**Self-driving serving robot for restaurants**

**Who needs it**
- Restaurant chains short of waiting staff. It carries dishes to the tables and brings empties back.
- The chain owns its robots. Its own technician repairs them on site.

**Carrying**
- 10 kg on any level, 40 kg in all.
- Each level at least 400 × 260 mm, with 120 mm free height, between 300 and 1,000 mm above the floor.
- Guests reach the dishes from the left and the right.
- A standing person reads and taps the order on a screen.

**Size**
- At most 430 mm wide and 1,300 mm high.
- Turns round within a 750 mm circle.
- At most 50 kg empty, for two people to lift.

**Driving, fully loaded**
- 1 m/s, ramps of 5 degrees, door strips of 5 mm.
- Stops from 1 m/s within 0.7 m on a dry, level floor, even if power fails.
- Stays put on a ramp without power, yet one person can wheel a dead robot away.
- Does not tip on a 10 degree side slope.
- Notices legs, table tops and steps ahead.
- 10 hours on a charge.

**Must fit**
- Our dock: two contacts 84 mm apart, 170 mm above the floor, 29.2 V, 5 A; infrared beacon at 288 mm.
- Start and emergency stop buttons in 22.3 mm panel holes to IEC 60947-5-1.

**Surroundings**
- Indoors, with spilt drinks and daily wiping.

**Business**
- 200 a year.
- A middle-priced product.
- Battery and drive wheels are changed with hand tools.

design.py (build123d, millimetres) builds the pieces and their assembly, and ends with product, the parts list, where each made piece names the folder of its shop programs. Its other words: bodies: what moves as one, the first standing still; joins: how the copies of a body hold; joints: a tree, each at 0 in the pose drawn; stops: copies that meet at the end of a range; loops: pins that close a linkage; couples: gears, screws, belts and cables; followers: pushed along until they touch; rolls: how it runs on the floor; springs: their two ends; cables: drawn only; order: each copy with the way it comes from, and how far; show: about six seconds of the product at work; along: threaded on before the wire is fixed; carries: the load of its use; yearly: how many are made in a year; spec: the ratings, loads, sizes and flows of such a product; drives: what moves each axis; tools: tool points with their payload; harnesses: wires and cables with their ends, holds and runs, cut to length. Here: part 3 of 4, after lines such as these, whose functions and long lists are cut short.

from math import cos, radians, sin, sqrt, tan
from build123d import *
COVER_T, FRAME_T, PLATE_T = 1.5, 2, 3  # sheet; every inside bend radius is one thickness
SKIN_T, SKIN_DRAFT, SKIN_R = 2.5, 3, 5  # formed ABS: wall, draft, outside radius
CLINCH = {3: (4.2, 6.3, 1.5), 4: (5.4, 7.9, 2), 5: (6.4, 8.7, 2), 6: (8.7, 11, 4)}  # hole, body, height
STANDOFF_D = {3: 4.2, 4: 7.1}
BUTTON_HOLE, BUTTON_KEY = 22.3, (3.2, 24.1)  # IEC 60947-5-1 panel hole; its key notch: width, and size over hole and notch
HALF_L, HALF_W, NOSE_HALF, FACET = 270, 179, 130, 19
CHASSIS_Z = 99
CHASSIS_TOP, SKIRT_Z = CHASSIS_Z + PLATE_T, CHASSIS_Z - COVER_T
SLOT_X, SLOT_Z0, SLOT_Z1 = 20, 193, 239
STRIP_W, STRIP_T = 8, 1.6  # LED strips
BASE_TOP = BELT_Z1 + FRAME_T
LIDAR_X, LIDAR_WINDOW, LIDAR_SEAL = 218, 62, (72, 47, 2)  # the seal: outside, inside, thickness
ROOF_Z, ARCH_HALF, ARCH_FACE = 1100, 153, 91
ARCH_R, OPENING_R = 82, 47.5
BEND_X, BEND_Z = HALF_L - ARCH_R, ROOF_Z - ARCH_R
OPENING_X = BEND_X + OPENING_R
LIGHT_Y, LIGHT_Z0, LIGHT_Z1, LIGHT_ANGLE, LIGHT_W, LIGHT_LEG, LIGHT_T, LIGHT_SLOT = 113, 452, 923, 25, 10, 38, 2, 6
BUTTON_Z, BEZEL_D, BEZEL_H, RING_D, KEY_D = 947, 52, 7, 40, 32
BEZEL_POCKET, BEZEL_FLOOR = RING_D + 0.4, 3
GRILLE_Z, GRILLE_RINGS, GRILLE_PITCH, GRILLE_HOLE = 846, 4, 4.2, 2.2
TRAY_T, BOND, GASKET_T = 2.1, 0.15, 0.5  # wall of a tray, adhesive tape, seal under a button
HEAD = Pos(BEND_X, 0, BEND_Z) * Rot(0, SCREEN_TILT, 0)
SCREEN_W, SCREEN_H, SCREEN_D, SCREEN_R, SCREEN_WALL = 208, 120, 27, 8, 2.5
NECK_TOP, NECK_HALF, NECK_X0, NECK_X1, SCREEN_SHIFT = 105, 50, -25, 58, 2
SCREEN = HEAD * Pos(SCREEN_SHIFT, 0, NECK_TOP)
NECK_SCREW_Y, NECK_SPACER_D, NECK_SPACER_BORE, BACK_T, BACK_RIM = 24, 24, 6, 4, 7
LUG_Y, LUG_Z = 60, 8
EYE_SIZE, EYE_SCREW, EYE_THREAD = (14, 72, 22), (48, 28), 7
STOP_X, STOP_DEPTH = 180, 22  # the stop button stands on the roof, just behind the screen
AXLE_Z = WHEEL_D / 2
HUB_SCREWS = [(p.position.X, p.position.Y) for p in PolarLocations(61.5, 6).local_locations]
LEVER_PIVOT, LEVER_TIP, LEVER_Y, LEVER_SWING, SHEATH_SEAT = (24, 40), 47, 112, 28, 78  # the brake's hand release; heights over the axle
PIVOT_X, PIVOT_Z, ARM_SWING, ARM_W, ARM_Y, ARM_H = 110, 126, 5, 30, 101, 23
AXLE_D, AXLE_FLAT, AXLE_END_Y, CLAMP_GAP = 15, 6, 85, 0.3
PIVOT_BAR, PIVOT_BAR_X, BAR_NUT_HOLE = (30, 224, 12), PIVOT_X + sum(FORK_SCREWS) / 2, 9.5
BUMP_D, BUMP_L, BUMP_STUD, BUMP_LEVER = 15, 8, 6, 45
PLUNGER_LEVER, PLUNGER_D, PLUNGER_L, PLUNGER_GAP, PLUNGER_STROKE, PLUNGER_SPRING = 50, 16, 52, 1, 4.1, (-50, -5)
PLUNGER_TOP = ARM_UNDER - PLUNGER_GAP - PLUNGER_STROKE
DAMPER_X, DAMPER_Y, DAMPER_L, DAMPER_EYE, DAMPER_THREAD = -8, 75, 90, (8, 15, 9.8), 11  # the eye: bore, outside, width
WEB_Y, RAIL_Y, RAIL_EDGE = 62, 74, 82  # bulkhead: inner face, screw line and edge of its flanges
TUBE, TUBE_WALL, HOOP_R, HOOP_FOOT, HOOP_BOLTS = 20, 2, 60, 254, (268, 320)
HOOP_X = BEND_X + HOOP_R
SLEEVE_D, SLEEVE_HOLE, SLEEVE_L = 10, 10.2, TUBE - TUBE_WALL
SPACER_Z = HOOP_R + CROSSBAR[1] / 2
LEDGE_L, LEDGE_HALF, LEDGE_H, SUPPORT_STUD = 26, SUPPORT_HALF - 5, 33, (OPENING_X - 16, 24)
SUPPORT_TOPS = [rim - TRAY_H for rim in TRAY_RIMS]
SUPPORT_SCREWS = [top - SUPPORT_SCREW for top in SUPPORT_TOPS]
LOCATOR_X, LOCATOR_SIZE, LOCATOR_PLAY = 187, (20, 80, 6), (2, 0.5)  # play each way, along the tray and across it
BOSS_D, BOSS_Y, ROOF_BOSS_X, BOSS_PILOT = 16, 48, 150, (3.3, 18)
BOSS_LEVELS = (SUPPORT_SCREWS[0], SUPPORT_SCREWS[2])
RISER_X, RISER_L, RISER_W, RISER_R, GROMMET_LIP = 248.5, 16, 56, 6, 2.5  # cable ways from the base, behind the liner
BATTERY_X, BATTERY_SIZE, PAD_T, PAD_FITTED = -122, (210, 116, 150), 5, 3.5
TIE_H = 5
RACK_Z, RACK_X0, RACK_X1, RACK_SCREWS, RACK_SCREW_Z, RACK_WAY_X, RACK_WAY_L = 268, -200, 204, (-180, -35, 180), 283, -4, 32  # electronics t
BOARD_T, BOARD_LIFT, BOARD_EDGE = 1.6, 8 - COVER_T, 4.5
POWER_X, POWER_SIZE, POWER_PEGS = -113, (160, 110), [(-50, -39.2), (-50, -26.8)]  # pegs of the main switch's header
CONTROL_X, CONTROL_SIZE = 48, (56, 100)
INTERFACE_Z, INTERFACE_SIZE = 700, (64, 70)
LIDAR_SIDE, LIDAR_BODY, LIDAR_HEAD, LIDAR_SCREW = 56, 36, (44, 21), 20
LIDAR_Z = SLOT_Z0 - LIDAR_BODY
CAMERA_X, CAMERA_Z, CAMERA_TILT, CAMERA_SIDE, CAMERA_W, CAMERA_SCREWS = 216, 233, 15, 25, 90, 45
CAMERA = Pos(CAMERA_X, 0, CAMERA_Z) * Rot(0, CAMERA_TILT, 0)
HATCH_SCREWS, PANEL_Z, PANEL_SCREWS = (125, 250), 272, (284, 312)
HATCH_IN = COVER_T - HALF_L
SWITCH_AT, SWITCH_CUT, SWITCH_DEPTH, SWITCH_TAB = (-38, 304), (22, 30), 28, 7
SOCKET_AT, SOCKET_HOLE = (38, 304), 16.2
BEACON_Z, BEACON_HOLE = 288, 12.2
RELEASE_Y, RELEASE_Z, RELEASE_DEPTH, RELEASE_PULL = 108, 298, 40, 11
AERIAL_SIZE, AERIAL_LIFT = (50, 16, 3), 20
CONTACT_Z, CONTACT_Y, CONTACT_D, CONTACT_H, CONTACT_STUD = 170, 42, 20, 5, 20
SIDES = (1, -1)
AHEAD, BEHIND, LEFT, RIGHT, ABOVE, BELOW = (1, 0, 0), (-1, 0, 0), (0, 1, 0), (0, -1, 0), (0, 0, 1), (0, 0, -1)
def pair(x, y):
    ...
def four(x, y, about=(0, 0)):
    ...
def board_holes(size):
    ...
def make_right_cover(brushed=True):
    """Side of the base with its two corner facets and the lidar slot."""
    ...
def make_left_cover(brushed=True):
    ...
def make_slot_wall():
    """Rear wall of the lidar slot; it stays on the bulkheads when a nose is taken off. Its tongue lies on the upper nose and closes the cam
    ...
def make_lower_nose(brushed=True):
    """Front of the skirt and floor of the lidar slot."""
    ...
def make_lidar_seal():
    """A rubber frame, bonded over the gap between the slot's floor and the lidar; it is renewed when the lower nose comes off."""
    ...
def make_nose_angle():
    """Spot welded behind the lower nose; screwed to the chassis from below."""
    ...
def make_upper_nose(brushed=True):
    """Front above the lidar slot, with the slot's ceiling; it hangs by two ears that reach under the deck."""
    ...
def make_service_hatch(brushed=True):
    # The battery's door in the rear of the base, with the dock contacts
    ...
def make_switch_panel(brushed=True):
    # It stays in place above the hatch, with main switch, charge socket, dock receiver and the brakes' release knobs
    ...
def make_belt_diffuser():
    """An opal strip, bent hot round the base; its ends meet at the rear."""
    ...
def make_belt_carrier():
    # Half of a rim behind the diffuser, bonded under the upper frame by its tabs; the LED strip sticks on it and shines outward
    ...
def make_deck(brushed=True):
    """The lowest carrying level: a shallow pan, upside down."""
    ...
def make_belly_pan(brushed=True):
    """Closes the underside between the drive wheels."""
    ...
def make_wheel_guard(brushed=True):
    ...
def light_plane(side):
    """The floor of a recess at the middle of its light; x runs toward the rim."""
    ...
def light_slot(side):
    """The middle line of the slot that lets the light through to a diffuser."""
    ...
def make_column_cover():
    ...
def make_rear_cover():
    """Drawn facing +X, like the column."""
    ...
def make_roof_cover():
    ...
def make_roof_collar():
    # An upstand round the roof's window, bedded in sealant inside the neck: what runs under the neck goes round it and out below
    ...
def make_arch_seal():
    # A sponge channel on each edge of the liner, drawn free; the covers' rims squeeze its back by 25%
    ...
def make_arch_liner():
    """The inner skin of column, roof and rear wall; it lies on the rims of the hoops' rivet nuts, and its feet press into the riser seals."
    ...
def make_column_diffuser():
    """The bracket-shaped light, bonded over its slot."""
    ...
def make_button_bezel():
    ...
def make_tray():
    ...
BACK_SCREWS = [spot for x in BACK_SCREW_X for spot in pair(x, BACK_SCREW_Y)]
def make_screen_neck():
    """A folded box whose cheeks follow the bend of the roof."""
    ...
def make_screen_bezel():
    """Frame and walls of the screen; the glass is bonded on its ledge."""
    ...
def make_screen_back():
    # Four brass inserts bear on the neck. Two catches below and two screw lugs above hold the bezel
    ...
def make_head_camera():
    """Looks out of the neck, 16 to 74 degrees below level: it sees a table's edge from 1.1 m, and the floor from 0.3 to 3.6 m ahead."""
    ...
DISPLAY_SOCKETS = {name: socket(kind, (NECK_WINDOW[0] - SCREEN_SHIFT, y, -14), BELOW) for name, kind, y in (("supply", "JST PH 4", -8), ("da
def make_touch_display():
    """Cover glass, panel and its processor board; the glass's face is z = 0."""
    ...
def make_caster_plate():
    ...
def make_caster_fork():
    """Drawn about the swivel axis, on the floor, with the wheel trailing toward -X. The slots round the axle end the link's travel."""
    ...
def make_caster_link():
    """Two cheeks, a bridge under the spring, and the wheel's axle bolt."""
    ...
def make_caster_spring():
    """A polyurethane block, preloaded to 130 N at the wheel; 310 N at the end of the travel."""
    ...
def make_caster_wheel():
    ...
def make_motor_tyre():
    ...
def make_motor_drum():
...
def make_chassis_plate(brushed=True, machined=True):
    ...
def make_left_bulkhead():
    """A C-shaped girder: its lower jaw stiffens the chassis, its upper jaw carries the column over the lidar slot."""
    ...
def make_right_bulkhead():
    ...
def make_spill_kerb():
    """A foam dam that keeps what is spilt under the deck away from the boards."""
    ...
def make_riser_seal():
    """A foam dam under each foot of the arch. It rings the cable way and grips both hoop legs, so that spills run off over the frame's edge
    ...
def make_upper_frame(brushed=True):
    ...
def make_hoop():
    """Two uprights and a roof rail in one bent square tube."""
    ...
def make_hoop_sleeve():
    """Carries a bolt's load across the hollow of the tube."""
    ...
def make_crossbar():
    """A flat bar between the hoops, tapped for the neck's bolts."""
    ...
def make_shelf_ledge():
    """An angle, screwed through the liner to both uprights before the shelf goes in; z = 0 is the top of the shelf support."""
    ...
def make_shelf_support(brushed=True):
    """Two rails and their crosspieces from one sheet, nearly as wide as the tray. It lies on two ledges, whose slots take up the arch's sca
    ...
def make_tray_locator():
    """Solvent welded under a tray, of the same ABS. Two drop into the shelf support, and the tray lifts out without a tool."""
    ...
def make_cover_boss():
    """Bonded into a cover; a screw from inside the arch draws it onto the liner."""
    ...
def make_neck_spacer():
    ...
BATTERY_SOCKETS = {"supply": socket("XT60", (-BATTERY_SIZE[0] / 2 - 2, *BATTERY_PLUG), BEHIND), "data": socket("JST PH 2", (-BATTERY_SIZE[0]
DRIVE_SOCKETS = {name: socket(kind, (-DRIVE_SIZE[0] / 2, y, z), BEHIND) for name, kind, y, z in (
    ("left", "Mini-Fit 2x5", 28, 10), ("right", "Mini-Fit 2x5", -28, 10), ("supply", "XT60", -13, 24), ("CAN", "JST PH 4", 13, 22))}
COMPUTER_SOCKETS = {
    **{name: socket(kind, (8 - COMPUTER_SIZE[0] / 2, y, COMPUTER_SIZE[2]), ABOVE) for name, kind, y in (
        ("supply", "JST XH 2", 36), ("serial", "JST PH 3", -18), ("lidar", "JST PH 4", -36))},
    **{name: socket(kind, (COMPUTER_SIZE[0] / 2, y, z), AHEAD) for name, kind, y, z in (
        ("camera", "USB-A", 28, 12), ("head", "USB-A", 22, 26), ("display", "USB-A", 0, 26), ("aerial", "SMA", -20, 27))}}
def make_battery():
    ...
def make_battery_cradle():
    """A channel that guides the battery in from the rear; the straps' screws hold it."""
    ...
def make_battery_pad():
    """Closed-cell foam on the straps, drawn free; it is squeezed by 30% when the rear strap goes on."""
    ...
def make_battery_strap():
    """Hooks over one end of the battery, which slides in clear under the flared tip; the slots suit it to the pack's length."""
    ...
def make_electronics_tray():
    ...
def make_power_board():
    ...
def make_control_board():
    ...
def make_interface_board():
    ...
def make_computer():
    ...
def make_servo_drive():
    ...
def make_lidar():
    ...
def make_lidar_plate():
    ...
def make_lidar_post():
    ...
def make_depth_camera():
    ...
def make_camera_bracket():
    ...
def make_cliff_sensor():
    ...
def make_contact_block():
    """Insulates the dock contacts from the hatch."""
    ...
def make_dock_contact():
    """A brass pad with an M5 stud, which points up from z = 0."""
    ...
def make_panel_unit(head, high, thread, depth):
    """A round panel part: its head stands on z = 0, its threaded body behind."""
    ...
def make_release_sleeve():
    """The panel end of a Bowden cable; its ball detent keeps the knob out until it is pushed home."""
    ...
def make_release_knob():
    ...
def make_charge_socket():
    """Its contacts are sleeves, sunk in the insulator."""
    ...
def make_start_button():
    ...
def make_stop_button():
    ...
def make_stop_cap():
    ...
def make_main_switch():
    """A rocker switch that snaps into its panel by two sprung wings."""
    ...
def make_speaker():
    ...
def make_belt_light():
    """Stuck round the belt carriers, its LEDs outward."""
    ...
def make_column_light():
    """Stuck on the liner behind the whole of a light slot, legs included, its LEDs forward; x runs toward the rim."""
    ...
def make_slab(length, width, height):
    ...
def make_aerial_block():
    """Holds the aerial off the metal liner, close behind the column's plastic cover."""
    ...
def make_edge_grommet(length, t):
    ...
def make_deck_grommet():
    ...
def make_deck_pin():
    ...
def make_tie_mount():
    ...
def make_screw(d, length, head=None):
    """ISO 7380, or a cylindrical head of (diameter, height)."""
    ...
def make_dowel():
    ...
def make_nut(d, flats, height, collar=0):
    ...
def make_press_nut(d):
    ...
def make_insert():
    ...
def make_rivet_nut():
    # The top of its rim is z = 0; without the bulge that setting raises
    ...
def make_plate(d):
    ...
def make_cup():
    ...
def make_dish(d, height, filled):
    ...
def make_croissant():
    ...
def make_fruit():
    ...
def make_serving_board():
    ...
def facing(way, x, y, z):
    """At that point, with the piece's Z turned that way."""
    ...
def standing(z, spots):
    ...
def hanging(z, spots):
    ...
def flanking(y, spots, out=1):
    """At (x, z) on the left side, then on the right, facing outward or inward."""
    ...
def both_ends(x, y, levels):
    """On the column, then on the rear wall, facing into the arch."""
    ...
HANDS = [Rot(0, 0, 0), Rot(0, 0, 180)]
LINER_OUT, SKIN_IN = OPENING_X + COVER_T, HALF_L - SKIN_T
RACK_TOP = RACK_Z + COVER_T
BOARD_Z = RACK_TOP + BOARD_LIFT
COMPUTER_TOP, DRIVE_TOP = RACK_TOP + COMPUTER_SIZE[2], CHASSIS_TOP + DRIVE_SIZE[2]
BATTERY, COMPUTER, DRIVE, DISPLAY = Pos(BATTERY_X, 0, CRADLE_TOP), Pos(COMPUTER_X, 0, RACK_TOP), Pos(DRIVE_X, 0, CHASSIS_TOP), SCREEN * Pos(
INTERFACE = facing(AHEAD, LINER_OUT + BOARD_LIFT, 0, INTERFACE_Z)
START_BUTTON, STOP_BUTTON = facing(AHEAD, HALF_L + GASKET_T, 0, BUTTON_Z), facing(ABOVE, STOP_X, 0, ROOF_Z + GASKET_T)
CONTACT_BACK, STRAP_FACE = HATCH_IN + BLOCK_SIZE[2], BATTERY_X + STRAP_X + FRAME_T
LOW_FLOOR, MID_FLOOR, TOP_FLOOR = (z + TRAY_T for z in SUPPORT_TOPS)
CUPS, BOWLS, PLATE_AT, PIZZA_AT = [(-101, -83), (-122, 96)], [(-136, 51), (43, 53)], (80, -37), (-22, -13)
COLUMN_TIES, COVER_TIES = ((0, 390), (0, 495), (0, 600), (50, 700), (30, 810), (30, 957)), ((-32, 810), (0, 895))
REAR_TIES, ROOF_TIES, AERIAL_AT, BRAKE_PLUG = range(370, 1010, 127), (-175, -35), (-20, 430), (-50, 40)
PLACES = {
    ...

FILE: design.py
    "Base tie mount": [*(facing(AHEAD, STRAP_FACE, s * 13, 240) for s in SIDES), facing(ABOVE, 140, 14, DRIVE_TOP), facing(ABOVE, 170, -8, COMPUTER_TOP), facing(AHEAD, HATCH_IN, 12, 225),
                       facing(AHEAD, STRAP_FACE, -13, 175), *(facing((0, -s, 0), x, s * (WEB_Y - COVER_T), RACK_TOP + 12) for s, x in zip(SIDES, (5, 25))),
                       *hanging(LIDAR_Z - PLATE_T, pair(LIDAR_X, 47)), facing(AHEAD, HATCH_IN, 21, PANEL_Z + 10), facing(BELOW, -14, 0, CHASSIS_Z), facing(LEFT, -218, -WEB_Y, 292),
                       *hanging(CHASSIS_Z, pair(*BRAKE_PLUG)), facing(RIGHT, -218, WEB_Y, 285)],
    # Arch
    "Hoop": [hand * Pos(0, RAIL_Y, 0) for hand in HANDS],
    "Hoop sleeve": flanking(RAIL_Y + TUBE / 2 - SLEEVE_L, LEG_BOLTS),
    "Crossbar": [hand * HEAD * Pos(0, 0, HOOP_R) for hand in HANDS],
    "Hoop washer": flanking(RAIL_Y + TUBE / 2, LEG_BOLTS),
    "Hoop bolt": flanking(RAIL_Y + TUBE / 2 + 1.6, LEG_BOLTS),

    "Rivet nut": both_ends(LINER_OUT, RAIL_Y, SUPPORT_SCREWS),
    "Shelf support": [Pos(0, 0, z) for z in SUPPORT_TOPS],
    "Shelf ledge": [Pos(0, 0, z) * hand for hand in HANDS for z in SUPPORT_TOPS],
    "Support screw": both_ends(OPENING_X - FRAME_T, RAIL_Y, SUPPORT_SCREWS),
    **{f"Support {part}": [place for z in SUPPORT_TOPS for place in hanging(z - under, four(*SUPPORT_STUD))]
       for part, under in (("stud", 0), ("washer", 2 * FRAME_T), ("nut", 2 * FRAME_T + 0.8))},
    "Tray": [Pos(0, 0, z) for z in SUPPORT_TOPS],
    "Tray locator": [facing(BELOW, s * LOCATOR_X, 0, z) for z in SUPPORT_TOPS for s in SIDES],
    "Arch seal": HANDS,
    "Cover boss": both_ends(LINER_OUT, BOSS_Y, BOSS_LEVELS) + hanging(BEND_Z + OPENING_R + COVER_T, four(ROOF_BOSS_X, BOSS_Y)),
    "Cover screw": both_ends(OPENING_X - FRAME_T, BOSS_Y, BOSS_LEVELS) + hanging(BEND_Z + OPENING_R, four(ROOF_BOSS_X, BOSS_Y)),
    "Column diffuser": [light_plane(s).location * Pos(0, 0, BOND) for s in SIDES],
    "Column light": [Plane((LINER_OUT, light_slot(s)[1].Y, (LIGHT_Z0 + LIGHT_Z1) / 2), (0, s, 0), AHEAD).location for s in SIDES],
    "Button gasket": [button * Pos(0, 0, -GASKET_T) for button in (START_BUTTON, STOP_BUTTON)],
    "Liner standoff": [INTERFACE * place for place in standing(-BOARD_LIFT - COVER_T, board_holes(INTERFACE_SIZE))],
    "Interface screw": [INTERFACE * place for place in standing(BOARD_T, board_holes(INTERFACE_SIZE))],
    "Arch tie mount": [*(facing(AHEAD, LINER_OUT, y, z) for y, z in COLUMN_TIES), *(facing(BEHIND, -LINER_OUT, 0, z) for z in REAR_TIES),
                       *standing(BEND_Z + OPENING_R + COVER_T, [(x, 0) for x in ROOF_TIES])],
    "Cover tie mount": [facing(BEHIND, SKIN_IN, y, z) for y, z in COVER_TIES],
    "Neck spacer": [HEAD * place for place in standing(SPACER_Z, pair(0, NECK_SCREW_Y))],
    "Neck washer": [HEAD * place for place in standing(NECK_TOP, pair(0, NECK_SCREW_Y))],
    "Neck bolt": [HEAD * place for place in standing(NECK_TOP + 1, pair(0, NECK_SCREW_Y))],
    "Neck screw": [HEAD * place for place in standing(NECK_TOP, pair(*EYE_SCREW))],
    "Back insert": [HEAD * place for place in hanging(NECK_TOP, BACK_SCREWS)],
    "Back screw": [HEAD * place for place in hanging(NECK_TOP - FRAME_T, BACK_SCREWS)],
    "Bezel screw": [SCREEN * facing(BEHIND, -SCREEN_H / 2, s * LUG_Y, LUG_Z) for s in SIDES],
    # Dishes
    "Saucer": standing(TOP_FLOOR, CUPS),
    "Cup": [place * Rot(0, 0, 25) for place in standing(TOP_FLOOR + 6, CUPS)],
    "Coffee": standing(TOP_FLOOR + 64, CUPS),
    "Bowl": standing(LOW_FLOOR, BOWLS),
    "Fruit": standing(LOW_FLOOR + 28, BOWLS),
}


def placed(name, piece):
    return [place * piece for place in PLACES[name]]


if __name__ == "__main__":
    m3x6, m3x8, m4x8, m5x10, m6x20 = (make_screw(*size) for size in ((3, 6), (3, 8), (4, 8), (5, 10), (6, 20)))
    press_nut = {d: make_press_nut(d) for d in CLINCH}
    nut_m5, nut_m12, panel_nut = make_nut(5, 8, 4.7), make_nut(12, 15, 3), make_nut(22, 26, 4)
    washer_m6, standoff, tie_mount = make_ring(6.4, 12, 1.6), make_ring(3, STANDOFF_D[3], 8), make_tie_mount()
    assembly = Compound(children=[
        Location() * make_chassis_plate(),  # Chassis plate-1
        Location() * make_left_bulkhead(),  # Left bulkhead-1
        Location() * make_right_bulkhead(),  # Right bulkhead-1
        Location() * make_upper_frame(),  # Upper frame-1
        Pos(0, 0, BASE_TOP) * make_spill_kerb(),  # Spill kerb-1
        *placed("Riser seal", make_riser_seal()),  # Riser seal
        Location() * make_belly_pan(),  # Belly pan-1
        *placed("Wheel guard", make_wheel_guard()),  # Wheel guard
        Location() * make_left_cover(),  # Left cover-1
        Location() * make_right_cover(),  # Right cover-1
        Location() * make_lower_nose(),  # Lower nose-1
        Location() * make_nose_angle(),  # Nose angle-1
        Location() * make_upper_nose(),  # Upper nose-1
        Location() * make_slot_wall(),  # Slot wall-1
        Location() * make_service_hatch(),  # Service hatch-1
        Location() * make_switch_panel(),  # Switch panel-1
        Location() * make_belt_diffuser(),  # Belt diffuser-1
        *placed("Belt carrier", make_belt_carrier()),  # Belt carrier
        Location() * make_belt_light(),  # Belt light-1
        Location() * make_deck(),  # Deck-1
        *placed("Caster plate", make_caster_plate()),  # Caster plate
        *placed("Caster fork", make_caster_fork()),  # Caster fork
        *placed("Caster link", make_caster_link()),  # Caster link
        *placed("Caster spring", make_caster_spring()),  # Caster spring
        *placed("Caster wheel", make_caster_wheel()),  # Caster wheel
        *placed("Motor tyre", make_motor_tyre()),  # Motor tyre
        *placed("Motor drum", make_motor_drum()),  # Motor drum
        *placed("Motor cover", make_motor_cover()),  # Motor cover
        *placed("Motor rotor", make_motor_rotor()),  # Motor rotor
        *placed("Motor stator", make_motor_stator()),  # Motor stator
        *placed("Motor winding", make_motor_winding()),  # Motor winding
        *placed("Motor sensor board", make_motor_sensor_board()),  # Motor sensor board
        *placed("Motor encoder ring", make_ring(50, 62, 4.8)),  # Motor encoder ring
        *placed("Motor axle", make_motor_axle()),  # Motor axle
        *placed("Motor brake", make_motor_brake()),  # Motor brake
        *placed("Motor brake disc", make_motor_brake_disc()),  # Motor brake disc
        *placed("Motor brake lever", make_motor_brake_lever()),  # Motor brake lever
        *placed("Motor bearing inner", make_ring(AXLE_D, 20.4, 9)),  # Motor bearing inner
        *placed("Motor bearing outer", make_ring(21, 32, 9)),  # Motor bearing outer
        *placed("Motor screw", make_screw(3, 10)),  # Motor screw
        Pos(0, ARM_Y, AXLE_Z) * make_left_rocker(),  # Left rocker-1
        Pos(0, -ARM_Y, AXLE_Z) * make_right_rocker(),  # Right rocker-1
        *placed("Caster shoe", make_caster_shoe()),  # Caster shoe
        *placed("Axle clamp", make_axle_clamp()),  # Axle clamp
        *placed("Pivot bush", make_pivot_bush()),  # Pivot bush
        *placed("Pivot fork", make_pivot_fork()),  # Pivot fork
        *placed("Pivot pin", make_pivot_pin()),  # Pivot pin
        Pos(PIVOT_BAR_X, 0, CHASSIS_Z - PIVOT_BAR[2] / 2) * make_pivot_bar(),  # Pivot bar-1
        *placed("Bump stop", make_bump_stop()),  # Bump stop
        *placed("Plunger body", make_plunger_body()),  # Plunger body
        *placed("Plunger pin", make_plunger_pin()),  # Plunger pin
        *placed("Plunger spring", make_ring(8, 12, PLUNGER_SPRING[1] - PLUNGER_SPRING[0])),  # Plunger spring
        *placed("Plunger nut", make_nut(PLUNGER_D, 19, 4)),  # Plunger nut
        *placed("Damper body", make_damper_body()),  # Damper body
        *placed("Damper rod", make_damper_rod()),  # Damper rod
        *placed("Damper sleeve", make_damper_sleeve()),  # Damper sleeve
        *placed("Damper screw", make_screw(5, 25)),  # Damper screw
        *placed("Damper nut", press_nut[5]),  # Damper nut
        *placed("Fork dowel", make_dowel()),  # Fork dowel
        Pos(BATTERY_X, 0, CHASSIS_TOP) * make_battery_cradle(),  # Battery cradle-1
        *placed("Battery pad", make_battery_pad()),  # Battery pad
        BATTERY * make_battery(),  # Battery-1
        *placed("Battery strap", make_battery_strap()),  # Battery strap
        Location() * make_electronics_tray(),  # Electronics tray-1
        Pos(RACK_WAY_X, 0, RACK_Z) * make_edge_grommet(RACK_WAY_L, COVER_T),  # Rack grommet-1
        Pos(POWER_X, 0, BOARD_Z) * make_power_board(),  # Power board-1
        Pos(CONTROL_X, 0, BOARD_Z) * make_control_board(),  # Control board-1
        COMPUTER * make_computer(),  # Computer-1
        DRIVE * make_servo_drive(),  # Servo drive-1
        Pos(LIDAR_X, 0, LIDAR_Z) * make_lidar(),  # Lidar-1
        Pos(LIDAR_X, 0, SLOT_Z0) * make_lidar_seal(),  # Lidar seal-1
        Pos(LIDAR_X, 0, LIDAR_Z - PLATE_T) * make_lidar_plate(),  # Lidar plate-1
        *placed("Lidar post", make_lidar_post()),  # Lidar post
        CAMERA * make_depth_camera(),  # Depth camera-1
        Location() * make_camera_bracket(),  # Camera bracket-1
        *placed("Cliff sensor", make_cliff_sensor()),  # Cliff sensor
        facing(BEHIND, HATCH_IN, 0, CONTACT_Z) * Rot(0, 0, 90) * make_contact_block(),  # Contact block-1
        *placed("Dock contact", make_dock_contact()),  # Dock contact
        facing(BEHIND, -HALF_L, *SWITCH_AT) * make_main_switch(),  # Main switch-1
        facing(BEHIND, -HALF_L, *SOCKET_AT) * make_charge_socket(),  # Charge socket-1
        facing(AHEAD, HATCH_IN, *SOCKET_AT) * make_nut(16, 19, 3),  # Socket nut-1
        facing(BEHIND, -HALF_L, 0, BEACON_Z) * make_panel_unit(16, 3, 12, 16),  # Dock receiver-1
        facing(AHEAD, HATCH_IN, 0, BEACON_Z) * nut_m12,  # Receiver nut-1
        *placed("Release sleeve", make_release_sleeve()),  # Release sleeve
        *placed("Release knob", make_release_knob()),  # Release knob
        *placed("Release nut", nut_m12),  # Release nut
        *placed("Hoop", make_hoop()),  # Hoop
        *placed("Hoop sleeve", make_hoop_sleeve()),  # Hoop sleeve
        *placed("Crossbar", make_crossbar()),  # Crossbar
        Location() * make_arch_liner(),  # Arch liner-1
        *placed("Arch seal", make_arch_seal()),  # Arch seal
        *placed("Shelf ledge", make_shelf_ledge()),  # Shelf ledge
        *placed("Shelf support", make_shelf_support()),  # Shelf support
        *placed("Tray", make_tray()),  # Tray
        *placed("Tray locator", make_tray_locator()),  # Tray locator
        Location() * make_column_cover(),  # Column cover-1
        Rot(0, 0, 180) * make_rear_cover(),  # Rear cover-1
        Pos(0, 0, BEND_Z) * make_roof_cover(),  # Roof cover-1
        HEAD * make_roof_collar(),  # Roof collar-1
        *placed("Cover boss", make_cover_boss()),  # Cover boss
        *placed("Column diffuser", make_column_diffuser()),  # Column diffuser
        *placed("Column light", make_column_light()),  # Column light
        *placed("Button gasket", make_ring(BUTTON_HOLE, 36, GASKET_T)),  # Button gasket
        START_BUTTON * make_button_bezel(),  # Button bezel-1
        START_BUTTON * Pos(0, 0, BEZEL_FLOOR) * make_start_button(),  # Start button-1
        START_BUTTON * Pos(0, 0, BEZEL_FLOOR + 1.5) * make_ring(KEY_D, RING_D, BEZEL_H - BEZEL_FLOOR - 1.5),  # Button ring-1
        facing(BEHIND, SKIN_IN, 0, BUTTON_Z) * panel_nut,  # Button nut-1
        STOP_BUTTON * make_stop_button(),  # Stop button-1
        STOP_BUTTON * make_stop_cap(),  # Stop cap-1
        facing(BELOW, STOP_X, 0, ROOF_Z - SKIN_T) * panel_nut,  # Button nut-2
        facing(BEHIND, SKIN_IN, 0, GRILLE_Z) * make_speaker(),  # Speaker-1
        facing(AHEAD, LINER_OUT, *AERIAL_AT) * make_aerial_block(),  # Aerial block-1
        facing(AHEAD, LINER_OUT + AERIAL_LIFT, *AERIAL_AT) * make_slab(*AERIAL_SIZE),  # Aerial-1
        INTERFACE * make_interface_board(),  # Interface board-1
        HEAD * make_screen_neck(),  # Screen neck-1
        HEAD * make_head_camera(),  # Head camera-1
        *placed("Neck spacer", make_neck_spacer()),  # Neck spacer
        SCREEN * make_screen_back(),  # Screen back-1
        SCREEN * make_screen_bezel(),  # Screen bezel-1
        DISPLAY * make_touch_display(),  # Touch display-1
        *placed("Riser grommet", make_edge_grommet(RISER_L, FRAME_T)),  # Riser grommet
        *placed("Deck grommet", make_deck_grommet()),  # Deck grommet
        *placed("Deck pin", make_deck_pin()),  # Deck pin
        *placed("Base tie mount", tie_mount),  # Base tie mount
        *placed("Arch tie mount", tie_mount),  # Arch tie mount
        *placed("Cover tie mount", tie_mount),  # Cover tie mount
        *placed("Chassis nut M6", press_nut[6]),  # Chassis nut M6
        *placed("Chassis nut M5", press_nut[5]),  # Chassis nut M5
        *placed("Chassis nut M4", press_nut[4]),  # Chassis nut M4
        *placed("Chassis nut M3", press_nut[3]),  # Chassis nut M3
        *placed("Bulkhead nut M6", press_nut[6]),  # Bulkhead nut M6
        *placed("Bulkhead nut M5", press_nut[5]),  # Bulkhead nut M5
        *placed("Bulkhead nut M4", press_nut[4]),  # Bulkhead nut M4
        *placed("Rack nut M4", press_nut[4]),  # Rack nut M4
        *placed("Rack nut M3", press_nut[3]),  # Rack nut M3
        *placed("Nose nut", press_nut[4]),  # Nose nut
        *placed("Tab nut", press_nut[4]),  # Tab nut
        *placed("Fork nut", press_nut[6]),  # Fork nut
        *placed("Rack standoff", standoff),  # Rack standoff
        *placed("Liner standoff", standoff),  # Liner standoff
        *placed("Cover standoff", make_ring(4, STANDOFF_D[4], 18)),  # Cover standoff
        *placed("Deck standoff", make_ring(4, STANDOFF_D[4], 12)),  # Deck standoff
        *placed("Rivet nut", make_rivet_nut()),  # Rivet nut
        *placed("Pivot washer", washer_m6),  # Pivot washer
        *placed("Pivot nut", make_nut(6, 10, 5.2, 1.8)),  # Pivot nut
        *placed("Support stud", make_ring(0, 4, 10)),  # Support stud
        *placed("Support washer", make_ring(4.3, 9, 0.8)),  # Support washer
        *placed("Support nut", make_nut(4, 7, 3.2)),  # Support nut
        *placed("Contact nut", nut_m5),  # Contact nut
        *placed("Terminal nut", nut_m5),  # Terminal nut
        *placed("Block nut", make_nut(3, 5.5, 2.4)),  # Block nut
        *placed("Caster screw", make_screw(6, 12)),  # Caster screw
        *placed("Fork washer", washer_m6),  # Fork washer
        *placed("Fork screw", make_screw(6, 25)),  # Fork screw
        *placed("Clamp screw", m6x20),  # Clamp screw
        *placed("Shoe screw", m6x20),  # Shoe screw
        *placed("Hoop washer", washer_m6),  # Hoop washer
        *placed("Hoop bolt", make_screw(6, 30, (10, 6))),  # Hoop bolt
        *placed("Neck washer", make_ring(5.3, 10, 1)),  # Neck washer
        *placed("Neck bolt", make_screw(5, 50, (8.5, 5))),  # Neck bolt
        *placed("Back insert", make_insert()),  # Back insert
        *placed("Back screw", m4x8),  # Back screw
        *placed("Foot screw", m5x10),  # Foot screw
        *placed("Frame screw", m5x10),  # Frame screw
        *placed("Belly screw", m5x10),  # Belly screw
        *placed("Strap screw", m5x10),  # Strap screw
        *placed("Support screw", make_screw(5, 16)),  # Support screw
        *placed("Guard screw", m4x8),  # Guard screw
        *placed("Skirt screw", m4x8),  # Skirt screw
        *placed("Nose screw", m4x8),  # Nose screw
        *placed("Slot screw", m4x8),  # Slot screw
        *placed("Tab screw", m4x8),  # Tab screw
        *placed("Hanger screw", m4x8),  # Hanger screw
        *placed("Hatch screw", m4x8),  # Hatch screw
        *placed("Panel screw", m4x8),  # Panel screw
        *placed("Deck screw", m4x8),  # Deck screw
        *placed("Drive screw", m4x8),  # Drive screw
        *placed("Rack screw", m4x8),  # Rack screw
        *placed("Post screw", make_screw(4, 10)),  # Post screw
        *placed("Block screw", make_screw(3, 12)),  # Block screw
        *placed("Cliff screw", m3x8),  # Cliff screw
        *placed("Lidar screw", m3x8),  # Lidar screw
        *placed("Board screw", m3x6),  # Board screw
        *placed("Interface screw", m3x6),  # Interface screw
        *placed("Computer screw", m3x6),  # Computer screw
        *placed("Bracket screw", m3x6),  # Bracket screw
        *placed("Camera screw", m3x6),  # Camera screw
        *placed("Neck screw", m3x6),  # Neck screw
        *placed("Cover screw", make_screw(4.2, 16, (8, 3.4))),  # Cover screw
        *placed("Bezel screw", make_screw(2.9, 9.5, (5.5, 2.4))),  # Bezel screw
        *placed("Saucer", make_plate(132)),  # Saucer
        *placed("Cup", make_cup()),  # Cup
        *placed("Coffee", make_ring(0, 70, 3)),  # Coffee
        Pos(*PLATE_AT, TOP_FLOOR) * make_plate(158),  # Side plate-1
        Pos(*PLATE_AT, TOP_FLOOR + 6) * Rot(0, 0, -45) * make_croissant(),  # Croissant-1
        Pos(0, 0, MID_FLOOR) * make_serving_board(),  # Serving board-1
        Pos(*PIZZA_AT, MID_FLOOR + 13) * make_dish(164, 27, 14),  # Pizza dish-1
        Pos(*PIZZA_AT, MID_FLOOR + 27) * make_ring(0, 146, 8),  # Pizza-1
        *placed("Bowl", make_dish(154, 52, 28)),  # Bowl
        *placed("Fruit", make_fruit()),  # Fruit
    ])


# ---- Parts list
GREY, DARK, BLACK, CYAN = "#666666 paint", "#3a3a3a paint", "#1e1e1e paint", "#14f0f0 plastic"
SHEET_AL, BAR_AL, TUBE_AL, MILD, DC01 = "aluminium 5052-H32", "aluminium 6061-T6", "aluminium 6063-T6", "mild steel S235", "steel DC01"
MADE = [
    (SHEET_AL, GREY, ["Left cover", "Right cover", "Lower nose", "Upper nose", "Nose angle", "Service hatch", "Switch panel", "Deck"]),
    (SHEET_AL, DARK, ["Arch liner", "Shelf support", "Shelf ledge", "Slot wall"]),
    (SHEET_AL, "aluminium", ["Electronics tray", "Lidar plate", "Belt carrier"]),
    (MILD, BLACK, ["Chassis plate", "Left bulkhead", "Right bulkhead"]),
    (MILD, GREY, ["Upper frame"]),
    (MILD, "zinc steel", ["Pivot fork", "Caster shoe"]),
    (DC01, "#2c2c2c paint", ["Belly pan", "Wheel guard", "Camera bracket"]),
    (DC01, GREY, ["Screen neck"]),
    (DC01, "zinc steel", ["Battery cradle", "Battery strap"]),
    (BAR_AL, "aluminium", ["Left rocker", "Right rocker", "Pivot bar", "Lidar post", "Neck spacer", "Hoop sleeve"]),
    ("aluminium 7075-T6", "aluminium", ["Axle clamp"]),
    (BAR_AL, BLACK, ["Button bezel"]),
    (TUBE_AL, "aluminium", ["Hoop", "Crossbar"]),
    ("stainless steel 303", "stainless steel", ["Pivot pin", "Damper sleeve"]),
    ("brass C360", "nickel", ["Dock contact"]),
    ("acetal (POM)", "black plastic", ["Contact block"]),
    ("ABS", GREY, ["Column cover", "Rear cover", "Roof cover"]),
    ("ABS", "#3c3c3c plastic", ["Tray", "Tray locator", "Cover boss", "Aerial block"]),
    ("PA12", "#787878 paint", ["Screen bezel", "Screen back"]),
    ("PA12", "black plastic", ["Roof collar"]),
    ("rubber EPDM", "black rubber", ["Lidar seal"]),
    ("acrylic", CYAN, ["Belt diffuser", "Column diffuser"]),
    ("foam", "black rubber", ["Battery pad", "Spill kerb", "Riser seal"]),
    ("FR4", "green plastic", ["Power board", "Control board", "Interface board"]),
]
STANDARD = {
    "CLINCH M6": ["Chassis nut M6", "Bulkhead nut M6", "Fork nut"], "CLINCH M5": ["Chassis nut M5", "Bulkhead nut M5", "Damper nut"],
    "CLINCH M4": ["Chassis nut M4", "Bulkhead nut M4", "Rack nut M4", "Nose nut", "Tab nut"], "CLINCH M3": ["Chassis nut M3", "Rack nut M3"],
    "STANDOFF M3x8": ["Rack standoff", "Liner standoff"], "STANDOFF M4x18": ["Cover standoff"], "STANDOFF M4x12": ["Deck standoff"],
    "ISO2338 5x8": ["Fork dowel"], "INSERT M4x6": ["Back insert"], "STUD M4x10": ["Support stud"], "ISO7089 M4": ["Support washer"], "ISO4032 M4": ["Support nut"],
    "ISO7040 M6": ["Pivot nut"], "ISO4032 M5": ["Contact nut", "Terminal nut"], "ISO4032 M3": ["Block nut"],
    "ISO7089 M6": ["Hoop washer", "Pivot washer", "Fork washer"], "ISO7089 M5": ["Neck washer"], "ISO4762 M6x30": ["Hoop bolt"], "ISO4762 M5x50": ["Neck bolt"],
    "ISO7380 M6x12": ["Caster screw"], "ISO7380 M6x20": ["Clamp screw", "Shoe screw"], "ISO7380 M6x25": ["Fork screw"],
    "ISO7380 M5x10": ["Foot screw", "Frame screw", "Belly screw", "Strap screw"], "ISO7380 M5x16": ["Support screw"], "ISO7380 M5x25": ["Damper screw"],
    "ISO7380 M4x8": [f"{use} screw" for use in ("Guard", "Skirt", "Nose", "Slot", "Tab", "Hanger", "Hatch", "Panel", "Deck", "Drive", "Rack", "Back")], "ISO7380 M4x10": ["Post screw"],
    "ISO7380 M3x6": [f"{use} screw" for use in ("Board", "Interface", "Computer", "Bracket", "Camera", "Neck")],
    "ISO7380 M3x8": ["Cliff screw", "Lidar screw"], "ISO7380 M3x10": ["Motor screw"], "ISO7380 M3x12": ["Block screw"],
    "TAPPING 4.2x16": ["Cover screw"], "TAPPING 2.9x9.5": ["Bezel screw"], "BEARING 6002": ["Motor bearing inner", "Motor bearing outer"],
}


def unit(name, finish, material, grams, **more):
    return {"bought": name, "finish": finish, "material": material, "grams": grams, **more}


def threads(d, pitch, z0, z1, spots=((0, 0),), male=False):
    return [{"male": male, "d": d, "pitch": pitch, "from": [x, y, z0], "to": [x, y, z1]} for x, y in spots]


HUB_MOTOR = "hub servo motor 6.5 inch 24 V 150 W, 5 N m, with Hall sensors, 4096-count encoder and power-off brake 4 N m with hand release"
CASTER = "sprung swivel castor 65 x 26, 6 mm of travel at 130 to 310 N, double ball race, polyurethane tread, 40 kg"
PLUNGER = "spring plunger M16x1 x 52, 4 mm of stroke at 100 to 150 N"
DAMPER = "oil damper 15 x 90 with bushed eyes, 25 mm of stroke, 4 N s/mm both ways, relieved at 400 N"
RELEASE = "locking pull control M12 with Bowden cable 5 x 330"
START = "push button 22 mm, 1 NO contact, with lit ring 12 V"
STOP = "emergency stop button 22 mm, latching, 2 NC contacts 24 V 2 A, short body with socket"
BOUGHT = {
    "Motor tyre": unit(HUB_MOTOR, "#262626 rubber", "rubber", 380),
    "Motor drum": unit(HUB_MOTOR, "#2c2c2c paint", "aluminium", 520, threads=threads(3, 0.5, -18, -9, HUB_SCREWS)),
    "Motor cover": unit(HUB_MOTOR, "#2c2c2c paint", "aluminium", 160),
    "Motor rotor": unit(HUB_MOTOR, "steel", "steel", 380),
    "Motor stator": unit(HUB_MOTOR, "steel", "steel", 680),
    "Motor winding": unit(HUB_MOTOR, "copper", "copper", 330),
    "Motor sensor board": unit(HUB_MOTOR, "green plastic", "FR4", 8),
    "Motor encoder ring": unit(HUB_MOTOR, "black plastic", "ferrite", 20),
    "Motor axle": unit(HUB_MOTOR, "steel", "steel", 95),
    "Motor brake": unit(HUB_MOTOR, "blackened steel", "steel", 400),
    "Motor brake disc": unit(HUB_MOTOR, "steel", "steel", 40),
    "Motor brake lever": unit(HUB_MOTOR, "zinc steel", "steel", 6),
    "Caster plate": unit(CASTER, BLACK, "steel", 110),
    "Caster fork": unit(CASTER, "#2c2c2c paint", "steel", 170),
    "Caster link": unit(CASTER, "#2c2c2c paint", "steel", 65),
    "Caster spring": unit(CASTER, "black rubber", "TPU", 5),
    "Caster wheel": unit(CASTER, "#222222 plastic", "polyurethane", 90),
    "Pivot bush": unit("flanged polymer plain bush 10 x 12 x 10", "#c8b878 plastic", "PA6", 1),
    "Bump stop": unit("rubber buffer 15 x 8 with stud M4 x 6", "black rubber", "rubber NR", 4, threads=threads(4, 0.7, 0, -BUMP_STUD, male=True)),
    "Plunger body": unit(PLUNGER, "blackened steel", "steel", 34, threads=threads(PLUNGER_D, 1, 0, -PLUNGER_L, male=True)),
    "Plunger pin": unit(PLUNGER, "steel", "steel", 5),
    "Plunger spring": unit(PLUNGER, "steel", "spring steel", 12),
    "Plunger nut": unit("lock nut M16x1, 19 x 4", "zinc steel", "steel", 4, threads=threads(PLUNGER_D, 1, 0, 4)),
    "Damper body": unit(DAMPER, BLACK, "steel", 50),
    "Damper rod": unit(DAMPER, "chrome", "steel", 20),
    "Battery": unit("LiFePO4 battery pack 25.6 V 25 Ah with protection board (BMS), coulomb counter on CAN, 20 A fuse and thermistor", "#1f8fc0 plastic", "ABS", 5500),
    "Servo drive": unit("two-channel servo drive 24 V, 2 x 15 A peak, CAN, with torque-off input and brake chopper", BLACK, "aluminium", 420),
    "Computer": unit("fanless navigation computer 12 V 12 W with Wi-Fi", BLACK, "aluminium", 380),
    "Lidar": unit("lidar 270 degrees 25 m 905 nm, IP65, 5 V 2 W", "black plastic", "PC", 150, threads=threads(3, 0.5, 0, 8, four(LIDAR_SCREW, LIDAR_SCREW))),
    "Depth camera": unit("depth camera 58 x 45 degrees, USB 5 V 2 W", "black plastic", "aluminium", 75, threads=[
        {"male": False, "d": 3, "pitch": 0.5, "from": [-CAMERA_SIDE / 2, s * CAMERA_SCREWS / 2, 0], "to": [7 - CAMERA_SIDE / 2, s * CAMERA_SCREWS / 2, 0]} for s in SIDES]),
    "Head camera": unit("depth camera module 87 x 58 degrees with USB lead, 5 V 2 W", "black plastic", "aluminium", 45,
                        threads=threads(3, 0.5, NECK_TOP - FRAME_T, NECK_TOP - FRAME_T - EYE_THREAD, pair(*EYE_SCREW))),
    "Cliff sensor": unit("infrared distance sensor 5 V", "black plastic", "ABS", 6),
    "Dock receiver": unit("infrared dock receiver M12, 5 V", "black plastic", "PC", 8, threads=threads(12, 1, 0, -12, male=True)),
    "Release sleeve": unit(RELEASE, "nickel", "brass", 45, threads=threads(12, 1, 0, -RELEASE_DEPTH, male=True)),
    "Release knob": unit(RELEASE, "yellow plastic", "PA6", 10),
    **{name: unit("panel nut M12x1", "nickel", "brass", 2, threads=threads(12, 1, 0, 3)) for name in ("Receiver nut", "Release nut")},
    "Charge socket": unit("charge socket M16, 2 female contacts, 10 A", "nickel", "brass", 14, threads=threads(16, 1, 0, -10, male=True)),
    "Socket nut": unit("panel nut M16x1", "nickel", "brass", 3, threads=threads(16, 1, 0, 3)),
    "Main switch": unit("rocker switch with circuit breaker 32 V DC 16 A, snap-in 30 x 22", "black plastic", "PA6", 25),
    "Start button": unit(START, "#1c2c2c plastic", "PC", 22, threads=threads(22, 1, 0, -14, male=True)),
    "Button ring": unit(START, CYAN, "PC", 2),
    "Stop button": unit(STOP, "yellow plastic", "PA6", 25, threads=threads(22, 1, 0, -12, male=True)),
    "Stop cap": unit(STOP, "red plastic", "PA6", 10),
    "Button gasket": unit("sealing washer 22 x 36 x 0.5", "black rubber", "rubber EPDM", 0.4),
    "Button nut": unit("panel nut M22x1", "nickel", "brass", 6, threads=threads(22, 1, 0, 4)),
    "Speaker": unit("loudspeaker 46 mm 8 ohm 2 W with adhesive gasket", "black plastic", "steel", 35),
    "Aerial": unit("adhesive antenna 2.4 GHz with coax lead", "black plastic", "ABS", 5),
    "Touch display": unit("7 inch touch display 1024 x 600 with Android processor, 12 V 7 W", "#16223c plastic", "glass", 260),
    "Belt light": unit("addressable COB LED strip 12 V 5 W, 8 x 1680, adhesive", "white plastic", "silicone", 30),
    "Column light": unit("addressable COB LED strip 12 V 1.5 W, 8 x 525, bendable sideways, adhesive", "white plastic", "FR4", 12),
    "Riser grommet": unit("oblong grommet 16 x 56 for 2 mm sheet", "black rubber", "rubber", 3),
    "Rack grommet": unit("oblong grommet 32 x 56 for 1.5 mm sheet", "black rubber", "rubber", 3),

    "Deck grommet": unit("grommet 4 x 7", "black rubber", "rubber", 0.5),
    "Arch seal": unit("self-adhesive edge seal for 1.5 mm sheet, closed-cell EPDM sponge, 1850 long", "#3a3a3a rubber", "foam", 14),
    "Deck pin": unit("weld pin ISO 13918 UT 4 x 16", "aluminium", SHEET_AL, 0.6),
    "Rivet nut": unit("rivet nut M5, flat head, knurled", "zinc steel", "steel", 1.5, threads=threads(5, 0.8, 0, -10)),
    **{name: unit("adhesive cable tie mount 19 x 19", "white plastic", "ABS", 1) for name in ("Base tie mount", "Arch tie mount", "Cover tie mount")},
    **{name: unit(name.lower(), finish, material, grams, prop=True) for name, finish, material, grams in (
        ("Saucer", "white paint", "porcelain", 130), ("Cup", "white paint", "porcelain", 170), ("Coffee", "#24160e paint", "food", 12),
        ("Side plate", "white paint", "porcelain", 190), ("Croissant", "#cf8b3e paint", "food", 60), ("Serving board", "oak", "oak", 550),
        ("Pizza dish", "white paint", "porcelain", 320), ("Pizza", "#b8602c paint", "food", 180), ("Bowl", "white paint", "porcelain", 330), ("Fruit", "#283048 paint", "food", 170))},
}


# ---- Names of copies, and steps that recur
def every(*names):
    return [f"{name}-{k + 1}" for name in names for k in range(len(PLACES[name]))]


def side_of(k, *names):
    """The copies on the left (0) or right (1) side."""
    return [copy for name in names for copy in every(name)[k * len(PLACES[name]) // 2:(k + 1) * len(PLACES[name]) // 2]]


def put(copies, way, travel=40):
    return {"put": [copies] if isinstance(copies, str) else copies, "from": way, "travel": travel}


def driven(copies, travel=20, sense=1, reach=()):
    """Steps that bring fasteners in along their own axes; reach: the moves from there to the open air."""
    ways = {}
    for copy in copies:
        name, _, number = copy.rpartition("-")
        ways.setdefault(tuple(round(sense * v, 4) + 0.0 for v in Plane(PLACES[name][int(number) - 1]).z_dir), []).append(copy)
    return [{"put": alike, "path": [[travel * v for v in way], *reach]} if reach else put(alike, way, travel) for way, alike in ways.items()]


def aside(name, first, *steps):
    return {"group": name, "steps": [{"put": [first] if isinstance(first, str) else first}, *steps]}


def joined(copies, host, how):
    return [[copy, host, how] for copy in copies]


SIDE_NAMES, CORNER_NAMES = ("left", "right"), ("front left", "front right", "rear left", "rear right")
BULKHEADS, SIDE_COVERS, ARCH_COVERS = ("Left bulkhead-1", "Right bulkhead-1"), ("Left cover-1", "Right cover-1"), ("Column cover-1", "Rear cover-1", "Roof cover-1")
CHASSIS_NUTS, RACK_NUTS = every(*(f"Chassis nut M{d}" for d in CLINCH)), every("Rack nut M4", "Rack nut M3")
BULKHEAD_NUTS = [side_of(k, "Bulkhead nut M6", "Bulkhead nut M5", "Bulkhead nut M4", "Damper nut") for k in (0, 1)]
HANGER_POSTS = [every("Cover standoff")[k:k + 3] for k in (0, 3, 6)]
BOSSES, BOSS_SCREWS = ([every(name)[k:k + 4] for k in (0, 4, 8)] for name in ("Cover boss", "Cover screw"))
TIE_HOSTS = ("Battery strap-1", "Battery strap-1", "Servo drive-1", "Computer-1", "Service hatch-1", "Battery strap-1",
             "Electronics tray-1", "Electronics tray-1", "Lidar plate-1", "Lidar plate-1", "Switch panel-1", "Chassis plate-1", "Right bulkhead-1",
             "Chassis plate-1", "Chassis plate-1", "Left bulkhead-1")
MOTOR_FIXED = ("Motor axle", "Motor stator", "Motor winding", "Motor sensor board", "Motor bearing inner", "Motor brake")
MOTOR_TURNING = ("Motor drum", "Motor tyre", "Motor rotor", "Motor cover", "Motor encoder ring", "Motor bearing outer", "Motor screw", "Motor brake disc")
ROCKERS, CASTER_SCREWS = ("Left rocker-1", "Right rocker-1"), [every("Caster screw")[k:k + 4] for k in (0, 4, 8, 12)]
STUDS, STUD_WASHERS, STUD_NUTS = ([every(f"Support {part}")[k:k + 4] for k in (0, 4, 8)] for part in ("stud", "washer", "nut"))
FROM_THE_SIDE = ([0, -260, -30],)  # into the arch's opening
OUT_OF_SCREEN, DOWN_SCREEN = Plane(HEAD).z_dir, Plane(HEAD).x_dir
DISHES = [*(stack for n in (1, 2) for stack in ((f"Saucer-{n}", "Tray-3"), (f"Cup-{n}", f"Saucer-{n}"), (f"Coffee-{n}", f"Cup-{n}"), (f"Bowl-{n}", "Tray-1"), (f"Fruit-{n}", f"Bowl-{n}"))),
          ("Side plate-1", "Tray-3"), ("Croissant-1", "Side plate-1"), ("Serving board-1", "Tray-2"), ("Pizza dish-1", "Serving board-1"), ("Pizza-1", "Pizza dish-1")]


def mounts_on(copy):
    return [mount for mount, host in zip(every("Base tie mount"), TIE_HOSTS) if host == copy]


def caster_steps(k):
    return [put([f"Caster {part}-{k + 1}" for part in ("plate", "fork", "link", "spring", "wheel")], BELOW),
            *(step for j in (0, 1) for step in driven(CASTER_SCREWS[k][j::2], 13, reach=([0, 12 * SIDES[j], 0], [0, 0, -90])))]


def rocker_steps(k):
    """One motor, clamped to its rocker and pinned in its fork on the bench; then lowered onto the chassis, where two dowels set it."""
    n, side, out, inward = k + 1, SIDE_NAMES[k], (LEFT, RIGHT)[k], (RIGHT, LEFT)[k]
    bearing = lambda j: [f"Motor bearing inner-{2 * k + j}", f"Motor bearing outer-{2 * k + j}"]
    return [
        aside(f"{side} motor", side_of(k, *MOTOR_FIXED[:4]), put(bearing(1), inward, 60), put(bearing(2), out), put(side_of(k, *MOTOR_TURNING[:3]), out, 60),
              put(side_of(k, *MOTOR_TURNING[3:5]), inward, 60), *driven(side_of(k, "Motor screw")), put(side_of(k, "Motor brake", "Motor brake disc", "Motor brake lever"), inward, 60)),
        aside(f"{side} fork", f"Pivot fork-{n}", *driven(side_of(k, "Fork nut", "Fork dowel"), 40)),
        aside(f"{side} rocker", ROCKERS[k], *driven(side_of(k, "Pivot bush")), put(f"@{side} fork", BELOW),
              put(f"Pivot pin-{n}", out, 60), put(f"Pivot washer-{n}", inward, 20), put(f"Pivot nut-{n}", inward, 20),
              put(f"@{side} motor", out, 50), put(f"Axle clamp-{n}", BELOW), *driven(side_of(k, "Clamp screw"), 30),
              put(f"Caster shoe-{n}", BELOW), *driven(side_of(k, "Shoe screw"), 30),
              put(f"Damper sleeve-{n}", inward), put(side_of(k, "Damper body", "Damper rod"), inward), put([f"Damper screw-{n}", f"Damper sleeve-{n + 2}"], inward)),
        {"put": [f"@{side} rocker"], "path": [[0, 0, 110], [0, 130 * SIDES[k], 0]]},
        put(f"Damper screw-{n + 2}", out),
    ]


def on_caster(place, x, z):
    return (place * Pos(x, 0, z)).position


def side_joints(n, s, side):
    """Damper, plunger and brake release of one side."""
    joint = lambda name, kind, on, moves, at, axis, span, **more: {"name": f"{side} {name}", "type": kind, "on": on, "moves": f"{side} {moves}", "at": at, "axis": axis, "range": span, **more}
    return [
        joint("damper eye", "hinge", "frame", "damper body", [DAMPER_X, s * DAMPER_Y, DAMPER_HEAD[1]], LEFT, [-1, 1]),
        joint("damper", "slide", f"{side} damper body", "damper rod", [DAMPER_X, s * DAMPER_Y, PIVOT_Z + DAMPER_L / 2], ABOVE, [-12.5, 12.5]),
        joint("plunger", "slide", "frame", "plunger pin", [*PLUNGERS[n - 1], PLUNGER_TOP], ABOVE, [-PLUNGER_STROKE, 0]),
        joint("release", "slide", "frame", "release knob", [-HALF_L, s * RELEASE_Y, RELEASE_Z], BEHIND, [0, RELEASE_PULL], holds_by=[f"Release sleeve-{n}", f"Release knob-{n}"]),
        joint("brake lever", "hinge", f"{side} rocker", "motor brake lever", [s * LEVER_PIVOT[0], s * LEVER_Y, AXLE_Z + LEVER_PIVOT[1]], (0, s, 0), [0, LEVER_SWING]),
    ]


def release_cable(s, side):
    """The Bowden cable from a release knob to its brake: the sheath, and the wire inside it."""
    start, *straight = ([x, s * RELEASE_Y, RELEASE_Z] for x in (RELEASE_DEPTH - 10 - HALF_L, RELEASE_DEPTH - HALF_L, -120))
    sheath = [*(["frame", spot, AHEAD] for spot in straight), [f"{side} rocker", [0, s * LEVER_Y, AXLE_Z + SHEATH_SEAT], BELOW]]
    wire = [[f"{side} release knob", start, AHEAD], *sheath, [f"{side} motor brake lever", [0, s * LEVER_Y, AXLE_Z + LEVER_TIP], BELOW]]
    return [{"d": 5, "finish": "black plastic", "through": sheath}, {"d": 1.5, "finish": "steel", "through": wire}]


def shelf_steps(k):
    return [aside(f"shelf {k + 1}", f"Shelf support-{k + 1}", *driven(STUDS[k], sense=-1)), {"put": [f"@shelf {k + 1}"], "path": [[0, 0, 30], [0, -300, 0]]},
            *driven(STUD_WASHERS[k]), *driven(STUD_NUTS[k])]


# ---- Wiring
LINK_NETS = ["+12V", "GND", "+5V", "GND", "FEED_ON", "DRIVE_ON", "RELEASE_ON", "POWER_ON", "START", "STOP", "VMON", "MOTMON", "DOCKED", "PLUGGED", "BEACON", "BELT"]
CHASSIS_NETS = ["CAN_H", "CAN_L", "GND", "+5V", "CLIFF_L", "GND", "+5V", "CLIFF_R", "GND", "STOP"]
COLUMN_NETS = ["+12V", "GND", "LIGHT", "START"]
SCREEN_NETS = ["VCOL", "GND", "AUDIO", "GND"]
COVER_NETS, LIGHT_NETS = ["SPEAKER", "GND", "VCOL", "START", "GND"], ["VCOL", "LIGHT", "GND"]
STOP_NETS, CHARGE_NETS = ["+12V", "STOP_FEED", "STOP", "GND"], ["DOCK", "GND", "GND", "SOCKET"]
BRAKE_NETS, CAN_NETS = ["BRAKE", "GND"], ["CAN_H", "CAN_L"]
COMPUTER_NETS, BELT_NETS, BEACON_NETS = ["VCOMP", "GND"], ["VBELT", "BELT", "GND"], ["+5V", "BEACON", "GND"]
MOTOR_CORES = [("U", "yellow 1.0 mm2", 6), ("V", "green 1.0 mm2", 6), ("W", "blue 1.0 mm2", 6), ("5V", "red", 0.05), ("0V", "black", 0.05),
               ("HALL_U", "brown", 0), ("HALL_V", "orange", 0), ("HALL_W", "violet", 0), ("ENC_A", "white", 0), ("ENC_B", "grey", 0)]
COLOURS = {"GND": "black", "VCOMP": "yellow", "VBELT": "yellow", "+12V": "yellow", "LIDAR_5V": "red", "VCOL": "yellow", "+5V": "red", "PACK": "red", "VBAT": "red", "VMOT": "red", "SOCKET": "red", "DOCK": "orange",
           "CAN_H": "blue", "CAN_L": "green", "TX>RX": "blue", "RX>TX": "green", "DRIVE_ON": "blue", "FEED_ON": "brown", "STOP": "violet", "STOP_FEED": "orange",
           "VMON": "grey", "BELT": "green", "LIGHT": "green", "START": "blue", "BRAKE": "orange"}


def plug(copy, place, kind, mouth):
    mouth = Plane(place * mouth.location)
    return {"on": copy, "by": kind, "at": mouth.origin, "out": mouth.z_dir, "row": mouth.x_dir}


def header(board, reference, **more):
    return {"board": f"{board} board-1", "ref": reference, **more}


def terminal(copy, by, at, out, **more):
    return {"on": copy, "by": by, "at": at, "out": out, **more}


def at_drive(name):
    return plug("Servo drive-1", DRIVE, *DRIVE_SOCKETS[name])


def at_computer(name):
    return plug("Computer-1", COMPUTER, *COMPUTER_SOCKETS[name])


def at_display(name):
    return plug("Touch display-1", DISPLAY, *DISPLAY_SOCKETS[name])


def tie(where, n, way, bundle, **more):
    """A cable tie round a bundle of that diameter on a tie mount."""
    return {"tie": f"{where} tie mount-{n}", "at": (PLACES[f"{where} tie mount"][n - 1] * Pos(0, 0, TIE_H + bundle / 2 + 0.2)).position, "along": way, **more}


def brake_plug(n, way, **more):
    """One half of the plug pair of a brake, tied under the chassis beside its wheel."""
    return terminal(f"Base tie mount-{13 + n}", "JST SM 2", (*pair(*BRAKE_PLUG)[n - 1], CHASSIS_Z - TIE_H - 3.5), (0, way, 0), row=AHEAD, keyed="both brakes take the same supply", **more)


def loom(a, b, nets, size, amps, first=1):
    """Single wires from a row of pins at a, beginning at first, to the pins of b; amps flow in the supply wires."""
    return [[net, f"{a}.{first + k}", f"{b}.{k + 1}", f"{size} {colour}", amps if colour in ("black", "red", "yellow", "orange") else 0.02]
            for k, net in enumerate(nets) for colour in [COLOURS.get(net, "white")]]


def cable(kind, d, a, b, nets, amps, first=1):
    cores = [[net, start.split(".")[1], end.split(".")[1], colour.strip(), load] for net, start, end, colour, load in loom(a, b, nets, "", amps, first)]
    return {"kind": kind, "d": d, "from": a, "to": b, "cores": cores}


def light_harness(n, s, side):
    """From the interface board over the front of a hoop leg to the foot of a column light."""
    tape = lambda y, z: {"by": "tape", "on": "Arch liner-1", "at": [LINER_OUT + 1.3, s * y, z], "along": ABOVE}
    foot = light_slot(1)[1]
    return {"name": f"{side.title()} light", "after": "@arch",
            "ends": {"board": header("Interface", f"J{n + 3}", keyed="both lights take the same signals"),
                     "strip": terminal(f"Column light-{n}", "lead", (LINER_OUT + 1.2, s * (foot.Y - STRIP_W / 2), foot.Z), (0, -s, 0))},
            "holds": {"inner": tape(32, 585), "outer": tape(102, 480)},
            "runs": [["board", 90, "inner", 148, [HOOP_X + 13, s * (RAIL_Y - 10), 545], [HOOP_X + 13, s * (RAIL_Y + 10), 525], "outer", 32, "strip"]],
            "wires": loom("board", "strip", LIGHT_NETS, "AWG26", 0.13)}


# Rails
#   PACK        battery, 25.6 V, 14 A, behind its own 20 A fuse, by AWG12 to J1 of the power board
#   CHARGE      charge socket or dock contacts, 29.2 V, 5 A, each through a diode, then fuse F3 (10 A) to PACK: it charges with the main switch off, and both inlets are dead when bare
#   VBAT        PACK through the main switch with its 16 A breaker, by AWG12 on J9
#   VMOT        VBAT through fuse F1 (15 A) and relays K2 and K1 in series, 12 A, to the servo drive; a resistor across K1 precharges it
#   VSYS        VBAT behind fuse F2 (4 A): the converters, which the start button wakes and the control board keeps on
#   VBRAKE      VSYS behind fuse F6 (1 A), 0.5 A: both brake coils, through relay K3
#   V12         converter U1, 3.1 A of 5 with all lights on; it leaves the board only through F4, F7 and F8
#   VCOMP       V12 behind fuse F8 (2.5 A), 1.6 A: computer, with lidar and both cameras
#   VBELT       V12 behind fuse F7 (0.75 A), 0.4 A: belt light
#   +12V        V12 behind fuse F4 (2 A), 1.1 A: stop circuit and column
#   VCOL        +12V behind the interface board's 1.5 A fuse, 1 A: display, amplifier, the start button's ring, column lights
#   +5V         converter U2 behind fuse F5 (1 A), 0.2 A: control board (3.3 V from its regulator), cliff sensors, dock receiver
# Drivers and inputs
#   Hub motors, with Hall sensors and encoders: one channel of the servo drive each, by the motor leads
#   Brakes: power board J10, by the drive supply harness and a plug beside each wheel; they close whenever their current fails. Before it drives, the robot pulls against them, and so finds a knob left out
#   Stop button, by the stop harness, stop category 0 without firmware: one contact feeds the coils of K1, K2 and K3, which drop within 20 ms, cut the drive and close the brakes;
#     the other holds the servo drive's torque-off input low, and the control board reads it
#   Battery gauge: the pack's coulomb counter reports charge, current and temperature on the CAN bus, through J11 of the power board and the link
#   The control board reads VMOT back, and does not start on a welded relay; it senses both charge inlets, and a plugged charger also holds K2 open
#   Servo drive (CAN) and cliff sensors: control board J2, by the chassis harness; the lidar: computer, by the same harness
#   Both cameras and the display: computer, by USB. The cameras find steps at full speed; the cliff sensors back them up at a creep
#   Dock receiver and belt light: control board, through the power board and the link
#   Start button and speaker: interface board J3, by the cover harness; column lights: J4 and J5
HARNESSES = [
    {"name": "Battery", "after": "@panel",
     "ends": {"pack": plug("Battery-1", BATTERY, *BATTERY_SOCKETS["supply"]), "board": header("Power", "J1", keyed="female plug; the one for the battery is male")},
     "holds": {"web": tie("Base", 13, ABOVE, 8)},
     "runs": [["pack", 95, [-256, -43, 248], [-228, -50, 268], "web", 85, [-202, -46, 326], "board"]],
     "wires": loom("pack", "board", ["GND", "PACK"], "AWG12 silicone", 14)},
    {"name": "Main switch", "after": "@panel",
     "ends": {"board": header("Power", "J9"),
              **{name: terminal("Main switch-1", "spade 6.3", (SWITCH_DEPTH - HALF_L, SWITCH_AT[0], SWITCH_AT[1] + s * SWITCH_TAB), AHEAD) for s, name in zip(SIDES, ("load", "line"))}},
     "runs": [["board", 105, [-178, -20, 328], [-205, -24, 305], "line"], ["board", 105, [-182, -30, 340], [-210, -34, 322], "load"]],
     "wires": [*loom("board", "line", ["PACK"], "AWG12 silicone", 14), *loom("board", "load", ["VBAT"], "AWG12 silicone", 14, 2)]},
    # A loop hangs behind the battery, so that the hatch can be set aside with its contacts wired
    {"name": "Charge", "after": "@panel",
     "ends": {"board": header("Power", "J2"), "socket": terminal("Charge socket-1", "solder", (14 - HALF_L, *SOCKET_AT), AHEAD, row=ABOVE, pitch=6),
              **{name: terminal(f"Contact nut-{n}", "ring M5", (CONTACT_BACK + 4.7, s * CONTACT_Y, CONTACT_Z), ABOVE, row=AHEAD) for n, s, name in zip((1, 2), SIDES, ("plus", "minus"))}},
     "holds": {"hatch": tie("Base", 5, ABOVE, 4.6), "panel": tie("Base", 11, ABOVE, 4.6)},
     "runs": [["socket", 110, [-195, 32, 320], "board"], ["board", 130, [-190, 20, 316], [-240, 21, 312], "panel"],
              ["panel", 300, [-243, 36, 240], [-240, 40, 170], [-240, 15, 145], [-240, -12, 170], [-240, -6, 225], [-248, 4, 246], "hatch"], ["hatch", 60, "plus"], ["hatch", 80, "minus"]],
     "wires": [*loom("board", "plus", CHARGE_NETS[:1], "AWG18 silicone", 5), *loom("board", "minus", CHARGE_NETS[1:2], "AWG18 silicone", 5, 2),
               *loom("board", "socket", CHARGE_NETS[2:], "AWG18 silicone", 5, 3)]},
    {"name": "Drive supply", "after": "@hatch",
     "ends": {"board": header("Power", "J3"), "drive": at_drive("supply"), "brakes": header("Power", "J10"),
              **{side: brake_plug(n, -s, mates=f"{side.title()} brake.plug") for n, s, side in zip((1, 2), SIDES, SIDE_NAMES)}},
     "holds": {"strap": tie("Base", 2, ABOVE, 8.2), "low": tie("Base", 6, ABOVE, 8.2), "belly": tie("Base", 12, AHEAD, 4)},
     "runs": [["board", 150, [-28, -22, 332], [-5, -14, 290], "strap", 66, "low", 135, [20, -13, 135], "drive"], ["brakes", 100, [-24, -11, 304], [-10, -11, 280], "strap"],
              ["low", 135, [16, -3, 125], [26, 0, 102], [14, 0, 88], "belly"], *(["belly", 55, [-42, s * 8, 90], side] for s, side in zip(SIDES, SIDE_NAMES))],
     "wires": [*loom("board", "drive", ["GND", "VMOT"], "AWG14 silicone", 12), *(wire for side, pin in zip(SIDE_NAMES, (1, 3)) for wire in loom("brakes", side, BRAKE_NETS, "AWG24 flex", 0.25, pin))]},
